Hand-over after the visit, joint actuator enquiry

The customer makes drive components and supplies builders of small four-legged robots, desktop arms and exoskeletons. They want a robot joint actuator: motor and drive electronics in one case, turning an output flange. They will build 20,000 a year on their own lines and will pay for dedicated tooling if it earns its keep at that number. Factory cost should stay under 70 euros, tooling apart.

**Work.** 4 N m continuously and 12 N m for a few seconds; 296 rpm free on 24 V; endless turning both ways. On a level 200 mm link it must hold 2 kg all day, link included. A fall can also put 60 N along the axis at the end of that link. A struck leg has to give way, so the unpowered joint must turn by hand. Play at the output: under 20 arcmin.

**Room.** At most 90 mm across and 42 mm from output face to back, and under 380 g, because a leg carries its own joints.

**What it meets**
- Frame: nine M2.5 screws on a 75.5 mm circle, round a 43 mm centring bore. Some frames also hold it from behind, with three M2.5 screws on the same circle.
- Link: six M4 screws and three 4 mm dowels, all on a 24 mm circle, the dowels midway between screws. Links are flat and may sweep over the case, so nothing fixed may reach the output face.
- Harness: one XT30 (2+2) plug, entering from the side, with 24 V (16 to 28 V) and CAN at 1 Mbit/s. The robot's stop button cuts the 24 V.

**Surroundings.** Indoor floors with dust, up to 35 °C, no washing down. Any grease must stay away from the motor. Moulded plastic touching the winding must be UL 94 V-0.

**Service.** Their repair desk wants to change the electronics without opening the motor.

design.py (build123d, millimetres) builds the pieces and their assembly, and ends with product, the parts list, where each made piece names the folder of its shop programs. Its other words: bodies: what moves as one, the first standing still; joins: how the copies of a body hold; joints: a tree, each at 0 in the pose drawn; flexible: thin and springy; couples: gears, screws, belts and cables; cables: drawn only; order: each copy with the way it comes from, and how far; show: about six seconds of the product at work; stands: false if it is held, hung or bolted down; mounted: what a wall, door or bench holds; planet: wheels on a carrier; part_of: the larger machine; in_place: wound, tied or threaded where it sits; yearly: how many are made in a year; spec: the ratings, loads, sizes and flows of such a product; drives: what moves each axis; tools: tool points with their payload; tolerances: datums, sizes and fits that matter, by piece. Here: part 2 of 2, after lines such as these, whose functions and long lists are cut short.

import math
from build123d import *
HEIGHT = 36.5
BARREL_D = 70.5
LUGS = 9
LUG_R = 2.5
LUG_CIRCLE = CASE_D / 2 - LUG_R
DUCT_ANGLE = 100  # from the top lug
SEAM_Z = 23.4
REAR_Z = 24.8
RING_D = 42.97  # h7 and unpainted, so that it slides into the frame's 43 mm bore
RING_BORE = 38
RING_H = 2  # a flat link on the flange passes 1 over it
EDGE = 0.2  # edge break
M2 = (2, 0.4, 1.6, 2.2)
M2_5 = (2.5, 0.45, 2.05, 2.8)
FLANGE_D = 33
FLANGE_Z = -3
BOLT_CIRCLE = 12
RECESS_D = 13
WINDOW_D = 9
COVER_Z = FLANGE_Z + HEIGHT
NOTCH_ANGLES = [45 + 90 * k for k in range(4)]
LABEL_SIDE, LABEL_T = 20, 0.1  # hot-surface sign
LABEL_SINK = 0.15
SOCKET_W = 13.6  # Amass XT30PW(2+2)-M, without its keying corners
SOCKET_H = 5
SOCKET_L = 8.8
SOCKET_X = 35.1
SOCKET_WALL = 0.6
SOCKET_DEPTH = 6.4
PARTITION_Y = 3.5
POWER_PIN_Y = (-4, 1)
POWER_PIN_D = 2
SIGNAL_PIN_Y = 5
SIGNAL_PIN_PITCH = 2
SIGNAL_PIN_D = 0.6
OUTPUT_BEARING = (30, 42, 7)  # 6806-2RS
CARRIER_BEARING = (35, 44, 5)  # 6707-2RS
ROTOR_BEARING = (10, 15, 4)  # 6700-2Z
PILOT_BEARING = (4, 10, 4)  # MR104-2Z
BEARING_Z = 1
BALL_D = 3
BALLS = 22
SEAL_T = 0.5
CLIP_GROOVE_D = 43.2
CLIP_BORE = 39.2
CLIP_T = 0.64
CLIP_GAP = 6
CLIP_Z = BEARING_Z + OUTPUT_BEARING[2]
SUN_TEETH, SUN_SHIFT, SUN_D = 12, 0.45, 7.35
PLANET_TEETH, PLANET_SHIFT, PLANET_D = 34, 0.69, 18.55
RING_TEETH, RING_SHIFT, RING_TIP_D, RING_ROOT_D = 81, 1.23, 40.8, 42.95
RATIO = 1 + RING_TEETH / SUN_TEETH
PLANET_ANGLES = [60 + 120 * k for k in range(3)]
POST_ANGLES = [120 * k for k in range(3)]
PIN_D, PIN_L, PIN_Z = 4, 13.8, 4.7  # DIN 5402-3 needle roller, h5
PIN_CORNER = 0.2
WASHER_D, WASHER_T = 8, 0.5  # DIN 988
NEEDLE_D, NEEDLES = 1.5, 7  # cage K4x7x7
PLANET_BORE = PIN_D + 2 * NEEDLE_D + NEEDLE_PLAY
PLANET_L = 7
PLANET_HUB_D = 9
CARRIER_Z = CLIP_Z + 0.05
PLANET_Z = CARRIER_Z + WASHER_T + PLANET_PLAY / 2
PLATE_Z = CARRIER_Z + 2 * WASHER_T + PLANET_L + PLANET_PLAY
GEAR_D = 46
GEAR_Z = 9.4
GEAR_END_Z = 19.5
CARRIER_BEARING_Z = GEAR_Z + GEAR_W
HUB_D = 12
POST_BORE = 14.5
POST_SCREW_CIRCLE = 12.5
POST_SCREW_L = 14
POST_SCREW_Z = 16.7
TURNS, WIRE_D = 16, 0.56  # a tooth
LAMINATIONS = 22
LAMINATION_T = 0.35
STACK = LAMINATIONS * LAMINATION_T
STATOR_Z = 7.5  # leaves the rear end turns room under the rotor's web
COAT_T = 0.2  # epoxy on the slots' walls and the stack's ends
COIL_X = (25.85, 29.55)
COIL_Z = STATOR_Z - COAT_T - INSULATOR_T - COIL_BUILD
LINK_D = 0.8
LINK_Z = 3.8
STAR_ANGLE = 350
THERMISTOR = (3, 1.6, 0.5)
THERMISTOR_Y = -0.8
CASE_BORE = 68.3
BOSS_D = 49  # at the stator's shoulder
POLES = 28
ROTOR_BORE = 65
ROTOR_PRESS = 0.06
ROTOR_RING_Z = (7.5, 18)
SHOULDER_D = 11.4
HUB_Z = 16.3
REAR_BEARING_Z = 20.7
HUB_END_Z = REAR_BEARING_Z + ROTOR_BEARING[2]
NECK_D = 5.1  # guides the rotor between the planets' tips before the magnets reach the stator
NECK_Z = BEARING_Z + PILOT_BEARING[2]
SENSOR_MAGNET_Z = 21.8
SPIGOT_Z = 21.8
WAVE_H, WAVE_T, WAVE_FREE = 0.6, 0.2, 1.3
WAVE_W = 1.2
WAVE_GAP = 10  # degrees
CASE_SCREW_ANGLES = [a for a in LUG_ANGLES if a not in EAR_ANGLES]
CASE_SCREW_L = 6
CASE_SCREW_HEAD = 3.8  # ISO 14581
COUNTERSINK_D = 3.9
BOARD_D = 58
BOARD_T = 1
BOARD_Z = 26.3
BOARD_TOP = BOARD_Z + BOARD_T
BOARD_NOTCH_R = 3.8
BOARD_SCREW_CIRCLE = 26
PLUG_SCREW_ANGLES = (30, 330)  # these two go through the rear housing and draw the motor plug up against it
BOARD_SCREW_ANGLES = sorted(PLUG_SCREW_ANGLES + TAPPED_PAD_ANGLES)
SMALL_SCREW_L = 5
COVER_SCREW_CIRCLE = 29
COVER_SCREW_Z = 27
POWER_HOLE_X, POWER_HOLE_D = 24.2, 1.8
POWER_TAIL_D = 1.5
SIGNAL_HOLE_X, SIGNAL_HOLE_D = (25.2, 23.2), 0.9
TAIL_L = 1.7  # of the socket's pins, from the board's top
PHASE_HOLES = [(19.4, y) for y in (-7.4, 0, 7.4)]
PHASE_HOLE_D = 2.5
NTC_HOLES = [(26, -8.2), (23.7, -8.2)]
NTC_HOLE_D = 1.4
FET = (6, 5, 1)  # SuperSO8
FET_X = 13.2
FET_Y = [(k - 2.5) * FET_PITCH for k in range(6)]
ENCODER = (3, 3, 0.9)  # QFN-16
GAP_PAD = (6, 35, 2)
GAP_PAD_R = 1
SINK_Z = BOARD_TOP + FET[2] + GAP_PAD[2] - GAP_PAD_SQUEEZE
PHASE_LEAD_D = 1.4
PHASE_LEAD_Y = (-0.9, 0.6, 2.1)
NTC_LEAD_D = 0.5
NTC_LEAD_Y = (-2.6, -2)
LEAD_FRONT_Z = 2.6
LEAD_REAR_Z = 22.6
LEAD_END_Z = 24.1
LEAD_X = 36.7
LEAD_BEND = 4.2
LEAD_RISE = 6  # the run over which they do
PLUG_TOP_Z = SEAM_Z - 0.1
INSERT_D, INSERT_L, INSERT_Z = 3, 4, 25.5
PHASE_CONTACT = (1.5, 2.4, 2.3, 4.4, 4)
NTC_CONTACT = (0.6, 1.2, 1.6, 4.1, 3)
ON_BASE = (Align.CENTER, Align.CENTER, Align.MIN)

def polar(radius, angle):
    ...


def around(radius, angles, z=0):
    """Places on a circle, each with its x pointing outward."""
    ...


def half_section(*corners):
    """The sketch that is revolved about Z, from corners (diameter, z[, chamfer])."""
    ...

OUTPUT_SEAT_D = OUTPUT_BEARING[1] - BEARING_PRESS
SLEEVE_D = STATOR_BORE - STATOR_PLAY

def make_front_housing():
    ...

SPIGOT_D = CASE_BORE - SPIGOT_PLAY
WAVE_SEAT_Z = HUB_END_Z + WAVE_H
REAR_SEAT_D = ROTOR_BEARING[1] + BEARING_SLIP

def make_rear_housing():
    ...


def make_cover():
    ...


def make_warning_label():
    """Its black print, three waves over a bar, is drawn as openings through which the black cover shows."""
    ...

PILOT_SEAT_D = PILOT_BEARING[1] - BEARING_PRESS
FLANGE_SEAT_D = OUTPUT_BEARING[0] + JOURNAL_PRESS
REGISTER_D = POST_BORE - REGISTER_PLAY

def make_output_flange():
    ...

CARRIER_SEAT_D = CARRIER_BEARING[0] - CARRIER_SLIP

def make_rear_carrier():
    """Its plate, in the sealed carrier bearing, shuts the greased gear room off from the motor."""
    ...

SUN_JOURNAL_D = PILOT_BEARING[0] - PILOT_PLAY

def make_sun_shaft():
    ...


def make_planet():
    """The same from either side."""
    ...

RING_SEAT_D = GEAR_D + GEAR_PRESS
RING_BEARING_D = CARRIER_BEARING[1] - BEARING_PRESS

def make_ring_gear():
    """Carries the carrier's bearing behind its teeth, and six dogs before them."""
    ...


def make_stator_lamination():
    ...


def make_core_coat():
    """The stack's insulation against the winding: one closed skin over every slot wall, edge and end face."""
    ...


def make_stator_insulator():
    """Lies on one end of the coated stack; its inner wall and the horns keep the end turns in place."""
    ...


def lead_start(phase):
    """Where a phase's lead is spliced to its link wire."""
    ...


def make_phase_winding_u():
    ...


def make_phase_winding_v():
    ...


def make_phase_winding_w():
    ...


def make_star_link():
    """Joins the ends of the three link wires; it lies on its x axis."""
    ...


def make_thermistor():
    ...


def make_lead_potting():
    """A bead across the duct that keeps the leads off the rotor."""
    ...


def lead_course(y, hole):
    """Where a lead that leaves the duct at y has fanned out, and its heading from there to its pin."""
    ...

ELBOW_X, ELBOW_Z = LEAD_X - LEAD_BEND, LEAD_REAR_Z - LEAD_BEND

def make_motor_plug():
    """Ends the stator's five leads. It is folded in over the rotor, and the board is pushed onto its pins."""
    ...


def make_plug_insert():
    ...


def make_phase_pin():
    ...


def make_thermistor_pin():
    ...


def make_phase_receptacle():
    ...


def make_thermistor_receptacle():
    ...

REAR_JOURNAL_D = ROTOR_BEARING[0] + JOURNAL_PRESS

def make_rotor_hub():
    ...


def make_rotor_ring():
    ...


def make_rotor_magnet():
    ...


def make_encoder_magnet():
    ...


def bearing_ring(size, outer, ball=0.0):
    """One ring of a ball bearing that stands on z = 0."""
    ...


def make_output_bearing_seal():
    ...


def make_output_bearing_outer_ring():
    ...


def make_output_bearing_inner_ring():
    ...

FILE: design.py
def make_output_bearing_balls():
    pitch, middle = (OUTPUT_BEARING[0] + OUTPUT_BEARING[1]) / 2, OUTPUT_BEARING[2] / 2
    with BuildPart() as balls:
        revolve(half_section((pitch - 1, middle - 0.5), (pitch + 1, middle - 0.5), (pitch + 1, middle + BALL_D * 0.6), (pitch - 1, middle + BALL_D * 0.6)), Axis.Z)
        with Locations((0, 0, middle)):
            with PolarLocations(pitch / 2, BALLS):
                Sphere(BALL_D / 2)
    return balls.part


def make_carrier_bearing_outer_ring():
    return bearing_ring(CARRIER_BEARING, True)


def make_carrier_bearing_inner_ring():
    return bearing_ring(CARRIER_BEARING, False)


def make_rotor_bearing_outer_ring():
    return bearing_ring(ROTOR_BEARING, True)


def make_rotor_bearing_inner_ring():
    return bearing_ring(ROTOR_BEARING, False)


def make_pilot_bearing_outer_ring():
    return bearing_ring(PILOT_BEARING, True)


def make_pilot_bearing_inner_ring():
    return bearing_ring(PILOT_BEARING, False)


def make_needle_cage():
    pitch = (PIN_D + PLANET_BORE) / 2
    with BuildPart() as cage:
        Cylinder(pitch / 2 + NEEDLE_D / 3, PLANET_L - EDGE)
        Cylinder(pitch / 2 - NEEDLE_D / 3, PLANET_L, mode=Mode.SUBTRACT)
        with PolarLocations(pitch / 2, NEEDLES):
            Cylinder(NEEDLE_D / 2, PLANET_L - 2)
    return cage.part


def make_planet_pin():
    with BuildPart() as pin:
        revolve(half_section((0, 0), (PIN_D, 0, PIN_CORNER), (PIN_D, PIN_L, PIN_CORNER), (0, PIN_L)), Axis.Z)
    return pin.part


def make_thrust_washer():
    with BuildPart() as washer:
        Cylinder(WASHER_D / 2, WASHER_T, align=ON_BASE)
        Hole(PIN_D / 2 + 0.03)
    return washer.part


def make_snap_ring():
    with BuildPart() as ring:
        with BuildSketch():
            Circle(CLIP_GROOVE_D / 2)
            Circle(CLIP_BORE / 2, mode=Mode.SUBTRACT)
            Rectangle(CLIP_GROOVE_D, CLIP_GAP, align=(Align.MIN, Align.CENTER), mode=Mode.SUBTRACT)
        extrude(amount=CLIP_T)
    return ring.part


def make_wave_washer():
    """Three waves and a gap, drawn at the working height; it springs outward and clings in the bearing's seat."""
    wave, angles = (WAVE_H - WAVE_T) / 2, range(WAVE_GAP // 2, 360, WAVE_GAP)
    rims = [Edge.make_spline([(*polar(r, a), wave + wave * math.sin(math.radians(3 * a))) for a in angles]) for r in (REAR_SEAT_D / 2 - WAVE_W, REAR_SEAT_D / 2)]
    with BuildPart() as washer:
        extrude(Face.make_surface_from_curves(*rims), WAVE_T, dir=(0, 0, 1))
    return washer.part


def cap_screw(thread, length, head_d, key):
    """ISO 4762: the head bears on z = 0, the shank points to -z."""
    d = thread[0]
    with BuildPart() as screw:
        revolve(half_section((0, -length), (d, -length, 0.12 * d), (d, 0), (head_d, 0), (head_d, d, 0.1 * d), (0, d)), Axis.Z)
        with BuildSketch(Plane.XY.offset(d)):
            RegularPolygon(key / 2, 6, major_radius=False)
        extrude(amount=-0.55 * d, mode=Mode.SUBTRACT)
    return screw.part


def make_carrier_screw():
    return cap_screw(M2_5, POST_SCREW_L, 4.5, 2)


def make_small_screw():
    return cap_screw(M2, SMALL_SCREW_L, 3.8, 1.5)


def make_case_screw():
    """ISO 14581, countersunk: the head's top lies on z = 0."""
    d, rim = M2[0], (COUNTERSINK_D - CASE_SCREW_HEAD) / 2
    with BuildPart() as screw:
        revolve(half_section((0, -CASE_SCREW_L), (d, -CASE_SCREW_L, 0.12 * d), (d, (d - COUNTERSINK_D) / 2), (CASE_SCREW_HEAD, -rim), (CASE_SCREW_HEAD, 0), (0, 0)), Axis.Z)
        with BuildSketch():  # hexalobular socket T6
            Circle(0.7)
            with PolarLocations(0.68, 6):
                Circle(0.2)
        extrude(amount=-0.6, mode=Mode.SUBTRACT)
    return screw.part


def board_outline():
    with BuildSketch() as outline:
        Circle(BOARD_D / 2)
        with Locations(around(COVER_SCREW_CIRCLE, NOTCH_ANGLES)):
            Circle(BOARD_NOTCH_R, mode=Mode.SUBTRACT)
        fillet([v for v in outline.vertices() if abs(math.hypot(v.X, v.Y) - BOARD_D / 2) < 1e-4 and abs(v.Y) > 1], 1.5)
    return outline.sketch


def make_driver_board():
    holes = [(M2[3], [polar(BOARD_SCREW_CIRCLE, a) for a in BOARD_SCREW_ANGLES]), (PHASE_HOLE_D, PHASE_HOLES), (NTC_HOLE_D, NTC_HOLES),
             (POWER_HOLE_D, [(POWER_HOLE_X, y) for y in POWER_PIN_Y]), (SIGNAL_HOLE_D, [(x, SIGNAL_PIN_Y) for x in SIGNAL_HOLE_X])]
    with BuildPart() as board:
        extrude(board_outline(), BOARD_T)
        for d, places in holes:
            with Locations(places):
                Hole(d / 2)
    return board.part


def make_mosfet():
    with BuildPart() as mosfet:
        Box(*FET, align=ON_BASE)
    return mosfet.part


def make_encoder_chip():
    with BuildPart() as chip:
        Box(*ENCODER, align=ON_BASE)
    return chip.part


def make_thermal_pad():
    with BuildPart() as pad:
        with BuildSketch():
            RectangleRounded(GAP_PAD[0], GAP_PAD[1], GAP_PAD_R)
        extrude(amount=GAP_PAD[2])
    return pad.part


SIGNAL_PIN_Z = [(SOCKET_H + side * SIGNAL_PIN_PITCH) / 2 for side in (-1, 1)]


def make_socket_housing():
    """Lies on z = 0, the board's top; its mouth looks along +x."""
    inner = SOCKET_W / 2 - SOCKET_WALL
    with BuildPart() as socket:
        with Locations((SOCKET_X, 0, 0)):
            Box(SOCKET_L, SOCKET_W, SOCKET_H, align=(Align.MAX, Align.CENTER, Align.MIN))
        with BuildSketch(Plane.YZ.offset(SOCKET_X)):
            with Locations((0, SOCKET_H / 2)):
                Rectangle(2 * inner, SOCKET_H - 2 * SOCKET_WALL)
            with Locations((PARTITION_Y, SOCKET_H / 2)):
                Rectangle(SOCKET_WALL * 0.8, SOCKET_H, mode=Mode.SUBTRACT)
        extrude(amount=-SOCKET_DEPTH, mode=Mode.SUBTRACT)
        with BuildSketch(Plane.YZ.offset(SOCKET_X)):
            with Locations([(y, SOCKET_H / 2) for y in POWER_PIN_Y]):
                Circle(POWER_TAIL_D / 2)
            with Locations([(SIGNAL_PIN_Y, z) for z in SIGNAL_PIN_Z]):
                Circle(SIGNAL_PIN_D / 2)
        extrude(amount=-SOCKET_L, mode=Mode.SUBTRACT)
    return socket.part


def bent_pin(d, hole_x, height, tip_x):
    """A contact that rises from the board at hole_x and turns toward the mouth."""
    with BuildPart() as pin:
        with BuildLine(Plane.XZ):
            FilletPolyline((hole_x, -TAIL_L), (hole_x, height), (tip_x, height), radius=d)
        with BuildSketch(Plane.XY.offset(-TAIL_L)):
            with Locations((hole_x, 0)):
                Circle(d / 2)
        sweep()
    return pin.part


def make_socket_power_pin():
    root, length = SOCKET_X - SOCKET_DEPTH, SOCKET_DEPTH - 0.4
    with BuildPart() as pin:
        add(bent_pin(POWER_TAIL_D, POWER_HOLE_X, SOCKET_H / 2, root))
        with Locations(Location((root, 0, SOCKET_H / 2), (0, 90, 0))):
            Cylinder(POWER_PIN_D / 2, length, align=ON_BASE)
        fillet(pin.edges().sort_by(Axis.X)[-1], POWER_PIN_D * 0.35)
        with Locations((root + length, 0, SOCKET_H / 2)):  # slit crosswise, so that it springs
            Box(length, EDGE, POWER_PIN_D, mode=Mode.SUBTRACT)
            Box(length, POWER_PIN_D, EDGE, mode=Mode.SUBTRACT)
    return pin.part


def make_socket_can_low_pin():
    return bent_pin(SIGNAL_PIN_D, SIGNAL_HOLE_X[0], SIGNAL_PIN_Z[0], SOCKET_X - SOCKET_DEPTH / 2)


def make_socket_can_high_pin():
    return bent_pin(SIGNAL_PIN_D, SIGNAL_HOLE_X[1], SIGNAL_PIN_Z[1], SOCKET_X - SOCKET_DEPTH / 2)


AXIS_H = LUG_CIRCLE * math.cos(math.radians(180 / LUGS)) + LUG_R
CASE = Location(Plane((0, 0, AXIS_H), x_dir=(0, -math.sin(math.radians(DUCT_ANGLE)), math.cos(math.radians(DUCT_ANGLE))), z_dir=(1, 0, 0)))
ROTOR = CASE * Rot(0, 0, 180 / SUN_TEETH)  # a gap of the sun faces each planet


def at(z, x=0, y=0):
    return CASE * Pos(x, y, z)


def on_circle(radius, angles, z):
    return [CASE * place for place in around(radius, angles, z)]


if __name__ == "__main__":
    planet, cage, pin, washer = make_planet(), make_needle_cage(), make_planet_pin(), make_thrust_washer()
    lamination, insulator, magnet = make_stator_lamination(), make_stator_insulator(), make_rotor_magnet()
    insert, phase_pin, thermistor_pin = make_plug_insert(), make_phase_pin(), make_thermistor_pin()
    phase_receptacle, thermistor_receptacle = make_phase_receptacle(), make_thermistor_receptacle()
    carrier_screw, case_screw, small_screw = make_carrier_screw(), make_case_screw(), make_small_screw()
    mosfet, power_pin, seal = make_mosfet(), make_socket_power_pin(), make_output_bearing_seal()
    assembly = Compound(children=[
        CASE * make_front_housing(),  # Front housing-1
        CASE * make_rear_housing(),  # Rear housing-1
        CASE * make_cover(),  # Cover-1
        at(BEARING_Z) * make_output_bearing_outer_ring(),  # Output bearing outer ring-1
        at(BEARING_Z) * make_output_bearing_inner_ring(),  # Output bearing inner ring-1
        at(BEARING_Z) * make_output_bearing_balls(),  # Output bearing balls-1
        *[at(z) * seal for z in (BEARING_Z + EDGE, CLIP_Z - EDGE - SEAL_T)],  # Output bearing seal
        at(CLIP_Z) * make_snap_ring(),  # Snap ring-1
        CASE * Rot(0, 0, PLANET_ANGLES[0]) * make_ring_gear(),  # Ring gear-1
        CASE * make_output_flange(),  # Output flange-1
        at(BEARING_Z) * make_pilot_bearing_outer_ring(),  # Pilot bearing outer ring-1
        at(BEARING_Z) * make_pilot_bearing_inner_ring(),  # Pilot bearing inner ring-1
        *[place * pin for place in on_circle(BOLT_CIRCLE, PLANET_ANGLES, PIN_Z)],  # Planet pin
        *[place * washer for z in (CARRIER_Z, PLATE_Z - WASHER_T) for place in on_circle(BOLT_CIRCLE, PLANET_ANGLES, z)],  # Thrust washer
        *[place * cage for place in on_circle(BOLT_CIRCLE, PLANET_ANGLES, PLANET_Z + PLANET_L / 2)],  # Needle cage
        *[place * planet for place in on_circle(BOLT_CIRCLE, PLANET_ANGLES, PLANET_Z)],  # Planet
        CASE * make_rear_carrier(),  # Rear carrier-1
        *[place * carrier_screw for place in on_circle(POST_SCREW_CIRCLE, POST_ANGLES, POST_SCREW_Z)],  # Carrier screw with thread lock
        at(CARRIER_BEARING_Z) * make_carrier_bearing_outer_ring(),  # Carrier bearing outer ring-1
        at(CARRIER_BEARING_Z) * make_carrier_bearing_inner_ring(),  # Carrier bearing inner ring-1
        at(REAR_BEARING_Z) * make_rotor_bearing_outer_ring(),  # Rotor bearing outer ring-1
        at(REAR_BEARING_Z) * make_rotor_bearing_inner_ring(),  # Rotor bearing inner ring-1
        *[at(STATOR_Z + k * LAMINATION_T) * lamination for k in range(LAMINATIONS)],  # Stator lamination
        at(STATOR_Z) * make_core_coat(),  # Core coat-1
        at(STATOR_Z - COAT_T) * Rot(180, 0, 0) * insulator,  # Stator insulator-1
        at(STATOR_Z + STACK + COAT_T) * insulator,  # Stator insulator-2
        CASE * make_phase_winding_u(),  # Phase winding U-1
        CASE * make_phase_winding_v(),  # Phase winding V-1
        CASE * make_phase_winding_w(),  # Phase winding W-1
        at(LINK_Z) * Rot(0, 0, STAR_ANGLE) * make_star_link(),  # Star link-1
        at(COIL_Z - THERMISTOR[2], sum(COIL_X) / 2, THERMISTOR_Y) * make_thermistor(),  # Thermistor-1
        CASE * make_lead_potting(),  # Lead potting-1
        CASE * make_motor_plug(),  # Motor plug-1
        *[place * insert for place in on_circle(BOARD_SCREW_CIRCLE, PLUG_SCREW_ANGLES, INSERT_Z)],  # Plug insert
        *[at(PLUG_TOP_Z, *hole) * phase_pin for hole in PHASE_HOLES],  # Phase pin
        *[at(PLUG_TOP_Z, *hole) * thermistor_pin for hole in NTC_HOLES],  # Thermistor pin
        ROTOR * make_rotor_hub(),  # Rotor hub-1
        ROTOR * make_rotor_ring(),  # Rotor ring-1
        *[ROTOR * Rot(0, 0, k * 360 / POLES) * magnet for k in range(POLES)],  # Rotor magnet
        ROTOR * make_sun_shaft(),  # Sun shaft-1
        at(SENSOR_MAGNET_Z) * make_encoder_magnet(),  # Encoder magnet-1
        at(HUB_END_Z) * make_wave_washer(),  # Wave washer-1
        *[place * case_screw for place in on_circle(LUG_CIRCLE, CASE_SCREW_ANGLES, REAR_Z)],  # Case screw with thread lock
        at(BOARD_Z) * make_driver_board(),  # Driver board-1
        *[at(BOARD_TOP, FET_X, y) * mosfet for y in FET_Y],  # MOSFET
        at(BOARD_Z - ENCODER[2]) * make_encoder_chip(),  # Encoder chip-1
        *[at(BOARD_Z, *hole) * phase_receptacle for hole in PHASE_HOLES],  # Phase receptacle
        *[at(BOARD_Z, *hole) * thermistor_receptacle for hole in NTC_HOLES],  # Thermistor receptacle
        at(BOARD_TOP) * make_socket_housing(),  # Socket housing-1
        *[at(BOARD_TOP, 0, y) * power_pin for y in POWER_PIN_Y],  # Socket power pin
        at(BOARD_TOP, 0, SIGNAL_PIN_Y) * make_socket_can_low_pin(),  # Socket CAN low pin-1
        at(BOARD_TOP, 0, SIGNAL_PIN_Y) * make_socket_can_high_pin(),  # Socket CAN high pin-1
        *[place * small_screw for place in on_circle(BOARD_SCREW_CIRCLE, BOARD_SCREW_ANGLES, BOARD_TOP)],  # Board screw with thread lock
        at(SINK_Z - GAP_PAD[2], FET_X) * make_thermal_pad(),  # Thermal pad-1
        *[place * small_screw for place in on_circle(COVER_SCREW_CIRCLE, NOTCH_ANGLES, COVER_SCREW_Z)],  # Cover screw with thread lock
        at(COVER_Z - LABEL_SINK) * Rot(0, 0, -DUCT_ANGLE) * make_warning_label(),  # Warning label-1
    ])


def copies(name, count, first=1):
    return [f"{name}-{k}" for k in range(first, first + count)]


def spot(x, y, z):
    return [round(v, 3) for v in at(z, x, y).position]


def waypoint(place, way):
    """A cable's point and direction, given on the case's axes."""
    return ["case", spot(*place), [round(a - b, 3) for a, b in zip(spot(*way), spot(0, 0, 0))]]


def lead(d, finish, start, y, hole, barrel):
    """From the stator outward in front of the rotor, back through the duct, and inward on the plug's floor to its pin."""
    front_z, (fan, heading) = start[2], lead_course(y, hole)
    way, run = (*polar(1, heading), 0), math.dist(fan, hole) - barrel / 2

    def along(length):
        return waypoint((fan[0] + way[0] * length, fan[1] + way[1] * length, LEAD_END_Z), way)

    return {"d": d, "finish": finish, "through": [
        waypoint(start, (1, 0, 0)), waypoint((ELBOW_X, y, front_z), (1, 0, 0)), waypoint((LEAD_X, y, front_z + LEAD_BEND), (0, 0, 1)),
        waypoint((LEAD_X, y, ELBOW_Z), (0, 0, 1)), waypoint((ELBOW_X, y, LEAD_REAR_Z), (-1, 0, 0)), waypoint((*fan, LEAD_REAR_Z), way),
        *([along(LEAD_RISE)] if run > LEAD_RISE + 1 else []), along(run)]}


REARWARD, FORWARD = [1, 0, 0], [-1, 0, 0]
CENTRE = spot(0, 0, 0)
WINDINGS = [f"Phase winding {p}-1" for p in "UVW"]
SHEETS = copies("Stator lamination", LAMINATIONS)
MAGNETS = copies("Rotor magnet", POLES)
SOCKET_PINS = [*copies("Socket power pin", 2), "Socket CAN low pin-1", "Socket CAN high pin-1"]
PLUG_PINS = [*copies("Phase pin", 3), *copies("Thermistor pin", 2)]
RECEPTACLES = [*copies("Phase receptacle", 3), *copies("Thermistor receptacle", 2)]
OUTPUT_BEARING_NAME = "thin section bearing 30 x 42 x 7, radial, 2.9 kN, sealed (6806-2RS)"
CARRIER_BEARING_NAME = "thin section bearing 35 x 44 x 5, radial, 1.6 kN, sealed and greased (6707-2RS)"
ROTOR_BEARING_NAME = "ball bearing 6700-2Z, shielded and greased, 10 x 15 x 4"
PILOT_BEARING_NAME = "ball bearing MR104-2Z, shielded and greased, 4 x 10 x 4"
SOCKET_NAME = "board socket XT30PW(2+2)-M, 15 A lasting, 30 A peak, two CAN contacts"
BLACK = "#1c1d20 paint"


def from_rear(*names, travel=40):
    return {"put": list(names), "from": REARWARD, "travel": travel}


def from_front(*names, travel=40):
    return {"put": list(names), "from": FORWARD, "travel": travel}


def steel(name, grams, material="bearing steel"):
    return {"bought": name, "material": material, "finish": "ground steel", "grams": grams}


def round_seat(d, z, size, position=None, side=-1):
    return {"at": [side * d / 2, 0, z], "size": size, "ra": 0.8, **({"position": position} if position else {})}


def pin_holes(z, position):
    return [{"at": [*polar(BOLT_CIRCLE, a), z], "size": "H7", "position": position} for a in PLANET_ANGLES]


def face(d, z, place=0.05):
    return {"at": [-d / 2, 0, z], "place": place}


def held(seat, register, *features):
    """A piece's tolerances, from the face that it seats on and its first round seat."""
    return {"general": "ISO 2768-mK", "datums": [seat, register["at"]], "features": [register, *features]}


product = {
    "name": "Robot joint actuator, quasi-direct drive",
    "yearly": 20000,
    "pieces": {
        "Front housing": {"folder": "front_housing", "material": "aluminium A380", "finish": BLACK},
        "Rear housing": {"folder": "rear_housing", "material": "aluminium A380", "finish": BLACK},
        "Cover": {"folder": "cover", "material": "aluminium A380", "finish": BLACK},
        "Output flange": {"folder": "output_flange", "material": "aluminium 7075-T6", "finish": "#1c1d20 anodised"},
        "Rear carrier": {"folder": "rear_carrier", "material": "aluminium 7075-T6", "finish": "aluminium"},
        "Sun shaft": {"folder": "sun_shaft", "material": "case-hardening steel 16MnCr5", "finish": "ground steel"},
        "Planet": {"folder": "planet", "material": "case-hardening steel 16MnCr5", "finish": "steel"},
        "Ring gear": {"folder": "ring_gear", "material": "alloy steel 42CrMo4", "finish": "steel"},  # tempered to 30 HRC as sold; its hollow flanks see 740 MPa at peak torque
        "Stator lamination": {"folder": "stator_lamination", "material": "electrical steel M270-35A", "finish": "steel"},
        "Stator insulator": {"folder": "stator_insulator", "material": "PBT-GF30 V0", "finish": "white plastic"},
        "Motor plug": {"folder": "motor_plug", "material": "PBT-GF30 V0", "finish": "white plastic"},
        "Rotor hub": {"folder": "rotor_hub", "material": "aluminium A380", "finish": "aluminium"},
        "Rotor ring": {"folder": "rotor_ring", "material": "mild steel S235", "finish": "zinc steel"},
        "Driver board": {"folder": "driver_board", "material": "FR4", "finish": "black"},
        "Thermal pad": {"folder": "thermal_pad", "material": "silicone", "finish": "light blue silicone"},  # ceramic-filled gap pad
        **{f"Phase winding {p}": {"bought": f"enamelled copper wire {WIRE_D} mm for phase {p}, 8 x {TURNS} turns wound on the teeth", "material": "copper", "finish": "copper", "grams": 9.1} for p in "UVW"},
        "Core coat": {"bought": f"insulating epoxy resin, class F, {COAT_T} thick as coated and cured", "material": "epoxy resin", "finish": "green plastic", "grams": 1.5},
        "Star link": {"bought": "tinned copper wire 0.8 square, 3.2 long", "material": "copper", "finish": "tin", "grams": 0.018},
        "Thermistor": {"bought": "film thermistor NTC 10k", "material": "polyimide", "finish": "amber plastic", "grams": 0.005},
        "Lead potting": {"bought": "neutral-cure RTV silicone adhesive, a bead", "material": "silicone", "finish": "white silicone", "grams": 0.1},
        "Rotor magnet": {"bought": "arc magnet N45SH 5.5 x 7.7 x 1.5", "material": "NdFeB", "finish": "nickel", "grams": 0.47},  # 14 with north inward and 14 with south, by turns
        "Encoder magnet": {"bought": "diametral magnet N35SH 6 x 2.5", "material": "NdFeB", "finish": "nickel", "grams": 0.53},
        "Output bearing outer ring": steel(OUTPUT_BEARING_NAME, 11.3),
        "Output bearing inner ring": steel(OUTPUT_BEARING_NAME, 9.3),
        "Output bearing balls": steel(OUTPUT_BEARING_NAME, 2.8),
        "Output bearing seal": {"bought": OUTPUT_BEARING_NAME, "material": "rubber NBR", "finish": "black rubber", "grams": 0.3},
        "Carrier bearing outer ring": steel(CARRIER_BEARING_NAME, 9.8),
        "Carrier bearing inner ring": steel(CARRIER_BEARING_NAME, 5),
        "Rotor bearing outer ring": steel(ROTOR_BEARING_NAME, 1.2),
        "Rotor bearing inner ring": steel(ROTOR_BEARING_NAME, 0.65),
        "Pilot bearing outer ring": steel(PILOT_BEARING_NAME, 1),
        "Pilot bearing inner ring": steel(PILOT_BEARING_NAME, 0.35),
        "Needle cage": steel("needle roller cage K4x7x7 TN, 1.7 kN", 0.5),  # steel needles in a polyamide cage
        "Planet pin": steel("hardened needle roller 4 h5 x 13.8, DIN 5402-3", 1.35, "hardened steel, 60 HRC"),
        "Thrust washer": {"bought": "shim ring 4 x 8 x 0.5, steel, DIN 988", "material": "steel strip, cold rolled", "finish": "steel", "grams": 0.148},
        "Snap ring": {"bought": "flat wire snap ring for bore 42, 0.64 thick", "material": "spring steel", "finish": "blackened spring steel", "grams": 1.25, "flexible": True},
        "Wave washer": {"bought": f"wave spring washer with a gap, clinging in bore 15, 15 x {ROTOR_BEARING[1] - 2 * WAVE_W:g} x {WAVE_T}, {WAVE_FREE} high when free, 7 N", "material": "spring steel", "finish": "bright steel", "grams": 0.08, "flexible": True},
        "Carrier screw with thread lock": {"bought": f"ISO4762 M2.5x{POST_SCREW_L}", "finish": "blackened steel"},
        "Board screw with thread lock": {"bought": f"ISO4762 M2x{SMALL_SCREW_L}"},
        "Cover screw with thread lock": {"bought": f"ISO4762 M2x{SMALL_SCREW_L}", "finish": "blackened steel"},
        "Case screw with thread lock": {"bought": f"countersunk hexalobular screw ISO 14581 M2x{CASE_SCREW_L}", "material": "steel", "finish": "blackened steel", "grams": 0.17,
                                        "threads": [{"male": True, "d": M2[0], "pitch": M2[1], "from": [0, 0, -1.2], "to": [0, 0, -CASE_SCREW_L]}]},
        "MOSFET": {"bought": "MOSFET BSC028N06LS3, 60 V 100 A, 0.2 W", "material": "epoxy", "finish": "black plastic", "grams": 0.1},  # the watts are its loss at the rated torque
        "Encoder chip": {"bought": "magnetic absolute encoder chip MA730, 14 bit", "material": "epoxy", "finish": "black plastic", "grams": 0.03},
        "Plug insert": {"bought": f"INSERT M2x{INSERT_L}"},
        "Warning label": {"bought": f"self-adhesive warning label, hot surface (ISO 7010 W017), triangle {LABEL_SIDE}, for 150 C", "material": "polyimide", "finish": "yellow plastic", "grams": 0.02},
        "Phase pin": {"bought": "contact pin 1.5 with solder barrel, 15 A lasting, 30 A peak", "material": "brass", "finish": "gold", "grams": 0.15},
        "Thermistor pin": {"bought": "contact pin 0.6 with solder barrel, 3 A", "material": "brass", "finish": "gold", "grams": 0.025},
        "Phase receptacle": {"bought": "solder-in pin receptacle for 1.5 pins, open at both ends, 15 A lasting, 30 A peak", "material": "brass", "finish": "gold", "grams": 0.08},
        "Thermistor receptacle": {"bought": "solder-in pin receptacle for 0.6 pins, open at both ends, 3 A", "material": "brass", "finish": "gold", "grams": 0.025},
        "Socket housing": {"bought": SOCKET_NAME, "material": "PA6", "finish": "black plastic", "grams": 0.4},
        "Socket power pin": {"bought": SOCKET_NAME, "material": "brass", "finish": "gold", "grams": 0.27},
        "Socket CAN low pin": {"bought": SOCKET_NAME, "material": "brass", "finish": "gold", "grams": 0.03},
        "Socket CAN high pin": {"bought": SOCKET_NAME, "material": "brass", "finish": "gold", "grams": 0.03},
    },
    "bodies": {  # the balls and the needle cages go round at speeds of their own
        "case": ["Front housing-1"],
        "output": ["Output flange-1", "Output bearing inner ring-1", "Pilot bearing outer ring-1", *copies("Planet pin", 3), *copies("Thrust washer", 6), "Rear carrier-1",
                   *copies("Carrier screw with thread lock", 3), "Carrier bearing inner ring-1"],
        "rotor": ["Rotor hub-1", "Rotor ring-1", *MAGNETS, "Sun shaft-1", "Encoder magnet-1", "Pilot bearing inner ring-1", "Rotor bearing inner ring-1"],
        **{f"planet {k}": [f"Planet-{k}", f"Needle cage-{k}"] for k in (1, 2, 3)},
    },
    "joins": [
        ["Output bearing outer ring-1", "Front housing-1", "press"], ["Ring gear-1", "Front housing-1", "press"],
        ["Output bearing inner ring-1", "Output flange-1", "press"], ["Pilot bearing outer ring-1", "Output flange-1", "press"],
        ["Carrier bearing outer ring-1", "Ring gear-1", "press"], ["Wave washer-1", "Rear housing-1", "press"],
        *[[pin, seat, "glue"] for pin in copies("Planet pin", 3) for seat in ("Output flange-1", "Rear carrier-1")],  # retaining compound, which sets after the carrier is screwed down
        *[[a, b, "glue"] for a, b in zip(SHEETS, SHEETS[1:])], *[[sheet, "Front housing-1", "glue"] for sheet in SHEETS],
        ["Core coat-1", SHEETS[0], "glue"], ["Core coat-1", SHEETS[-1], "glue"], *[[insulator, "Core coat-1", "glue"] for insulator in copies("Stator insulator", 2)],
        *[[insert, "Motor plug-1", "press"] for insert in copies("Plug insert", 2)], *[[pin, "Motor plug-1", "glue"] for pin in PLUG_PINS],  # the epoxy also covers the solder joints
        *[[phase, insulator, "glue"] for phase in WINDINGS for insulator in copies("Stator insulator", 2)], ["Thermistor-1", WINDINGS[0], "glue"],  # by the dipping varnish
        *[["Star link-1", phase, "solder"] for phase in WINDINGS], ["Lead potting-1", "Front housing-1", "glue"],
        ["Rotor ring-1", "Rotor hub-1", "press"], ["Sun shaft-1", "Rotor hub-1", "press"], ["Encoder magnet-1", "Rotor hub-1", "glue"],
        *[[magnet, seat, "glue"] for magnet in MAGNETS for seat in ("Rotor ring-1", "Rotor hub-1")], ["Rotor bearing inner ring-1", "Rotor hub-1", "press"],
        ["Ring gear-1", "Front housing-1", "glue"], ["Rotor ring-1", "Rotor hub-1", "glue"], ["Sun shaft-1", "Rotor hub-1", "glue"],
        ["Carrier bearing outer ring-1", "Ring gear-1", "glue"], ["Rotor bearing inner ring-1", "Rotor hub-1", "glue"],
        ["Output bearing outer ring-1", "Front housing-1", "glue"],  # retaining compound for 150 C in these six press fits: the warm housing grows away from its steel rings
        *[[part, "Driver board-1", "solder"] for part in (*copies("MOSFET", 6), "Encoder chip-1", *SOCKET_PINS, *RECEPTACLES)],
        ["Thermal pad-1", "Cover-1", "glue"],  # it clings by its own tack
        ["Warning label-1", "Cover-1", "glue"],
    ],
    "joints": [
        {"name": "output", "type": "hinge", "on": "case", "moves": "output", "at": CENTRE, "axis": REARWARD},
        {"name": "rotor", "type": "hinge", "on": "case", "moves": "rotor", "at": CENTRE, "axis": REARWARD},
        *[{"name": f"planet {k}", "type": "hinge", "on": "output", "moves": f"planet {k}", "at": spot(*polar(BOLT_CIRCLE, a), PLANET_Z + PLANET_L / 2), "axis": REARWARD}
          for k, a in enumerate(PLANET_ANGLES, 1)],
    ],
    "couples": [
        *[{"follows": f"planet {k}", "drive": "output", "ratio": -RING_TEETH / PLANET_TEETH, "between": [f"Planet-{k}", "Ring gear-1"], "planet": True} for k in (1, 2, 3)],
        {"follows": "rotor", "drive": "output", "ratio": RATIO, "between": ["Sun shaft-1", "Planet-1"], "planet": True},  # the sun meshes with all three
    ],
    "drives": [{"joint": "output", "by": [WINDINGS[0], "Rotor ring-1"], "rated": 4, "peak": 12, "speed": 296 * 6, "brake": False}],  # all three phases act on the magnets
    "tools": [{"on": "Output flange-1", "at": spot(0, 0, FLANGE_Z), "payload_kg": 2}],  # held at the end of the user's link of 200 mm, the link's own share included, which asks 3.9 N m

    # Rails: 24 V (16 to 28 V, fused in the robot; the controller limits it to 12 A) through the socket's two power pins; 3.3 V, 0.6 A from the board's step-down converter.
    # The bus has 20 ceramic capacitors of 10 uF and 50 V, which keep 110 uF at 24 V, and a surge diode that clamps at 45 V; every part on it bears 50 V or more.
    # Braking energy goes back to the robot's battery. When that is cut off, the controller shorts the phases from 30 V on, so that the winding takes it.
    # Motor: three half bridges (DRV8323S, six BSC028N06LS3, 2 milliohm shunts; 6.5 A rated, 23 A peak) through the motor plug's large pins and the red, yellow and blue leads in the duct.
    # Winding thermistor: the two white leads and the plug's small pins, to an input of the controller; the second thermistor and the encoder (SPI) are on the board.
    # Commands come over the socket's two CAN pins, to a transceiver (SN65HVD233) that bears the supply on them. There is no brake; the robot's stop button cuts the 24 V.
    "cables": [
        *[lead(PHASE_LEAD_D, finish, (lead_start(k)[0] + LINK_D * 0.6, y, LEAD_FRONT_Z), y, PHASE_HOLES[k], PHASE_CONTACT[1])
          for k, (y, finish) in enumerate(zip(PHASE_LEAD_Y, ("red plastic", "yellow plastic", "blue plastic")))],
        *[lead(NTC_LEAD_D, "white plastic", ((sum(COIL_X) + THERMISTOR[0]) / 2, THERMISTOR_Y + side * NTC_LEAD_D * 0.6, COIL_Z - THERMISTOR[2] / 2), y, hole, NTC_CONTACT[1])
          for side, y, hole in zip((-1, 1), NTC_LEAD_Y, NTC_HOLES)],
    ],
    "order": [
        {"put": ["Front housing-1"]},
        from_rear("Output bearing outer ring-1", "Output bearing inner ring-1", "Output bearing balls-1", *copies("Output bearing seal", 2)),  # its seat degreased and wetted with retaining compound
        from_rear("Snap ring-1"),
        from_rear("Ring gear-1"),
        {"group": "flange", "steps": [{"put": ["Output flange-1"]}, from_rear("Pilot bearing outer ring-1", "Pilot bearing inner ring-1")]},
        from_front("@flange"),
        from_rear(*copies("Planet pin", 3)),
        from_rear(*copies("Thrust washer", 3)),
        from_rear(*copies("Needle cage", 3)),
        from_rear(*copies("Planet", 3)),  # with a gram of grease on teeth and needles, which is no piece here
        from_rear(*copies("Thrust washer", 3, 4)),
        from_rear("Rear carrier-1"),
        from_rear(*copies("Carrier screw with thread lock", 3)),
        from_rear("Carrier bearing outer ring-1", "Carrier bearing inner ring-1"),
        {"group": "stator", "steps": [{"put": SHEETS[:1]}, *[from_rear(sheet, travel=5) for sheet in SHEETS[1:]], {"put": ["Core coat-1"], "in_place": "poured"},
                                      from_front("Stator insulator-1"), from_rear("Stator insulator-2"),
                                      *[{"put": [phase], "in_place": "wound"} for phase in WINDINGS], from_front("Star link-1", travel=10),
                                      {"put": ["Thermistor-1"], "from": waypoint((0, 0, 0), (1, 0, 0))[2], "travel": 10}]},
        from_rear("@stator"),
        {"put": ["Lead potting-1"], "in_place": "poured"},
        {"group": "rotor", "steps": [{"put": ["Rotor hub-1"]}, from_front("Rotor ring-1"), from_front(*MAGNETS), from_front("Sun shaft-1"), from_rear("Encoder magnet-1"),
                                     from_rear("Rotor bearing outer ring-1", "Rotor bearing inner ring-1")]},
        from_rear("@rotor"),  # on a jig's centre, which comes through the pilot bearing into the sun's centre hole; turned until the sun meshes
        {"group": "plug", "steps": [{"put": ["Motor plug-1"]}, from_rear(*copies("Plug insert", 2)), from_rear(*PLUG_PINS)]},  # soldered to the leads with the stator, and folded outward until now
        from_rear("@plug"),
        {"group": "rear", "steps": [{"put": ["Rear housing-1"]}, from_front("Wave washer-1")]},
        from_rear("@rear"),  # it seats only with the gap in its spigot over the plug
        from_rear(*copies("Case screw with thread lock", 6)),
        {"group": "board", "steps": [{"put": ["Driver board-1"]}, from_front("Encoder chip-1"), from_rear(*copies("MOSFET", 6)), from_rear(*RECEPTACLES), from_rear("Socket housing-1", *SOCKET_PINS)]},
        from_rear("@board"),
        from_rear(*copies("Board screw with thread lock", 4)),
        {"group": "cover", "steps": [{"put": ["Cover-1"]}, from_front("Thermal pad-1"), from_rear("Warning label-1")]},
        from_rear("@cover"),
        from_rear(*copies("Cover screw with thread lock", 4)),
    ],
    "show": [{"move": {"output": 60}, "seconds": 1}, {"move": {"output": -60}, "seconds": 1.5}, {"move": {"output": 360}, "seconds": 2.5, "steady": True}, {"move": {"output": 0}, "seconds": 1.5}],
    "stands": False,
    "mounted": ["Front housing-1"],
    "part_of": "legged robot",
    "tolerances": {  # the faces with a place set the wave washer's height, within 0.3
        "Front housing": held([-BARREL_D / 2 + 5, 0, 0], round_seat(OUTPUT_SEAT_D, CLIP_Z / 2, "JS7"), round_seat(RING_D, -RING_H / 2, "h7", 0.05), round_seat(GEAR_D, GEAR_Z + 2, "JS6", 0.02), round_seat(SLEEVE_D, STATOR_Z + 2, "js8", 0.04),
                              round_seat(CASE_BORE, SPIGOT_Z, "H8", 0.03), face(RING_BORE + 2, BEARING_Z), face(BARREL_D - 1, SEAM_Z), face(GEAR_D - 2, GEAR_Z), face(BOSS_D - 0.5, STATOR_Z)),
        "Rear housing": held([-BARREL_D / 2 + 0.5, 0, SEAM_Z], round_seat(SPIGOT_D, SEAM_Z - 0.5, "h8"), round_seat(REAR_SEAT_D, SEAM_Z, "JS6", 0.02), face(REAR_SEAT_D - 1, WAVE_SEAT_Z)),
        "Output flange": held([-FLANGE_D / 2 + 1, 0, BEARING_Z], round_seat(FLANGE_SEAT_D, CLIP_Z / 2, "js6"), round_seat(PILOT_SEAT_D, NECK_Z, "JS6", 0.02),
                              round_seat(REGISTER_D, CARRIER_Z + 0.5, "h6", 0.02), *pin_holes(FLANGE_Z + 1, 0.04), *pin_holes(CARRIER_Z - 1, 0.02),
                              face(WINDOW_D + 0.5, BEARING_Z, 0.03), face(POST_BORE + 1, CARRIER_Z, 0.03), face(RECESS_D + 2, FLANGE_Z)),
        "Rear carrier": held([FLANGE_D / 2 - 1, 0, CARRIER_Z], round_seat(POST_BORE, CARRIER_Z + 1, "H7", side=1), round_seat(CARRIER_SEAT_D, PLATE_Z + 1, "js6", 0.025),
                             *pin_holes(PLATE_Z + 1, 0.02), face(POST_BORE + 3, PLATE_Z)),
        "Ring gear": held([-GEAR_D / 2 + 1, 0, GEAR_Z], round_seat(RING_SEAT_D, GEAR_Z + 2, "js6"), round_seat(RING_BEARING_D, GEAR_END_Z - 2, "JS6", 0.025),
                          face(RING_BEARING_D - 0.5, CARRIER_BEARING_Z)),
        "Planet": held([PLANET_HUB_D / 2 - 0.4, 0, 0], round_seat(PLANET_BORE, PLANET_L / 2, "JS6"), face(PLANET_HUB_D - 0.8, PLANET_L, 0.02)),
        "Sun shaft": held([NECK_D / 2 - 0.35, 0, NECK_Z], round_seat(SUN_JOURNAL_D, NECK_Z - 2, "js6"), face(SUN_D - 0.6, HUB_Z)),
        "Rotor hub": held([HUB_D / 2 - 1, 0, HUB_Z], round_seat(REAR_JOURNAL_D, HUB_END_Z - 2, "js7"), round_seat(ROTOR_BORE + ROTOR_PRESS, ROTOR_RING_Z[1] - 1, "js7", 0.04),
                          face(SHOULDER_D - 0.6, REAR_BEARING_Z)),
    },
    "spec": {"size": [HEIGHT, None, None], "grams": 340, "volts": 24, "rpm": round(296 * RATIO),  # rpm: the rotor's
             "loads": [{"joint": "output", "newton_metres": 12}, {"on": "Output flange-1", "newtons": 60, "way": REARWARD, "at": spot(-200, 0, FLANGE_Z)}],  # peak torque, and as much in tilt
             "mates": [["Output flange-1", f"PCD {2 * BOLT_CIRCLE}"], ["Output flange-1", "M4"], ["Front housing-1", f"PCD {2 * LUG_CIRCLE}"], ["Front housing-1", "M2.5"]]},
}
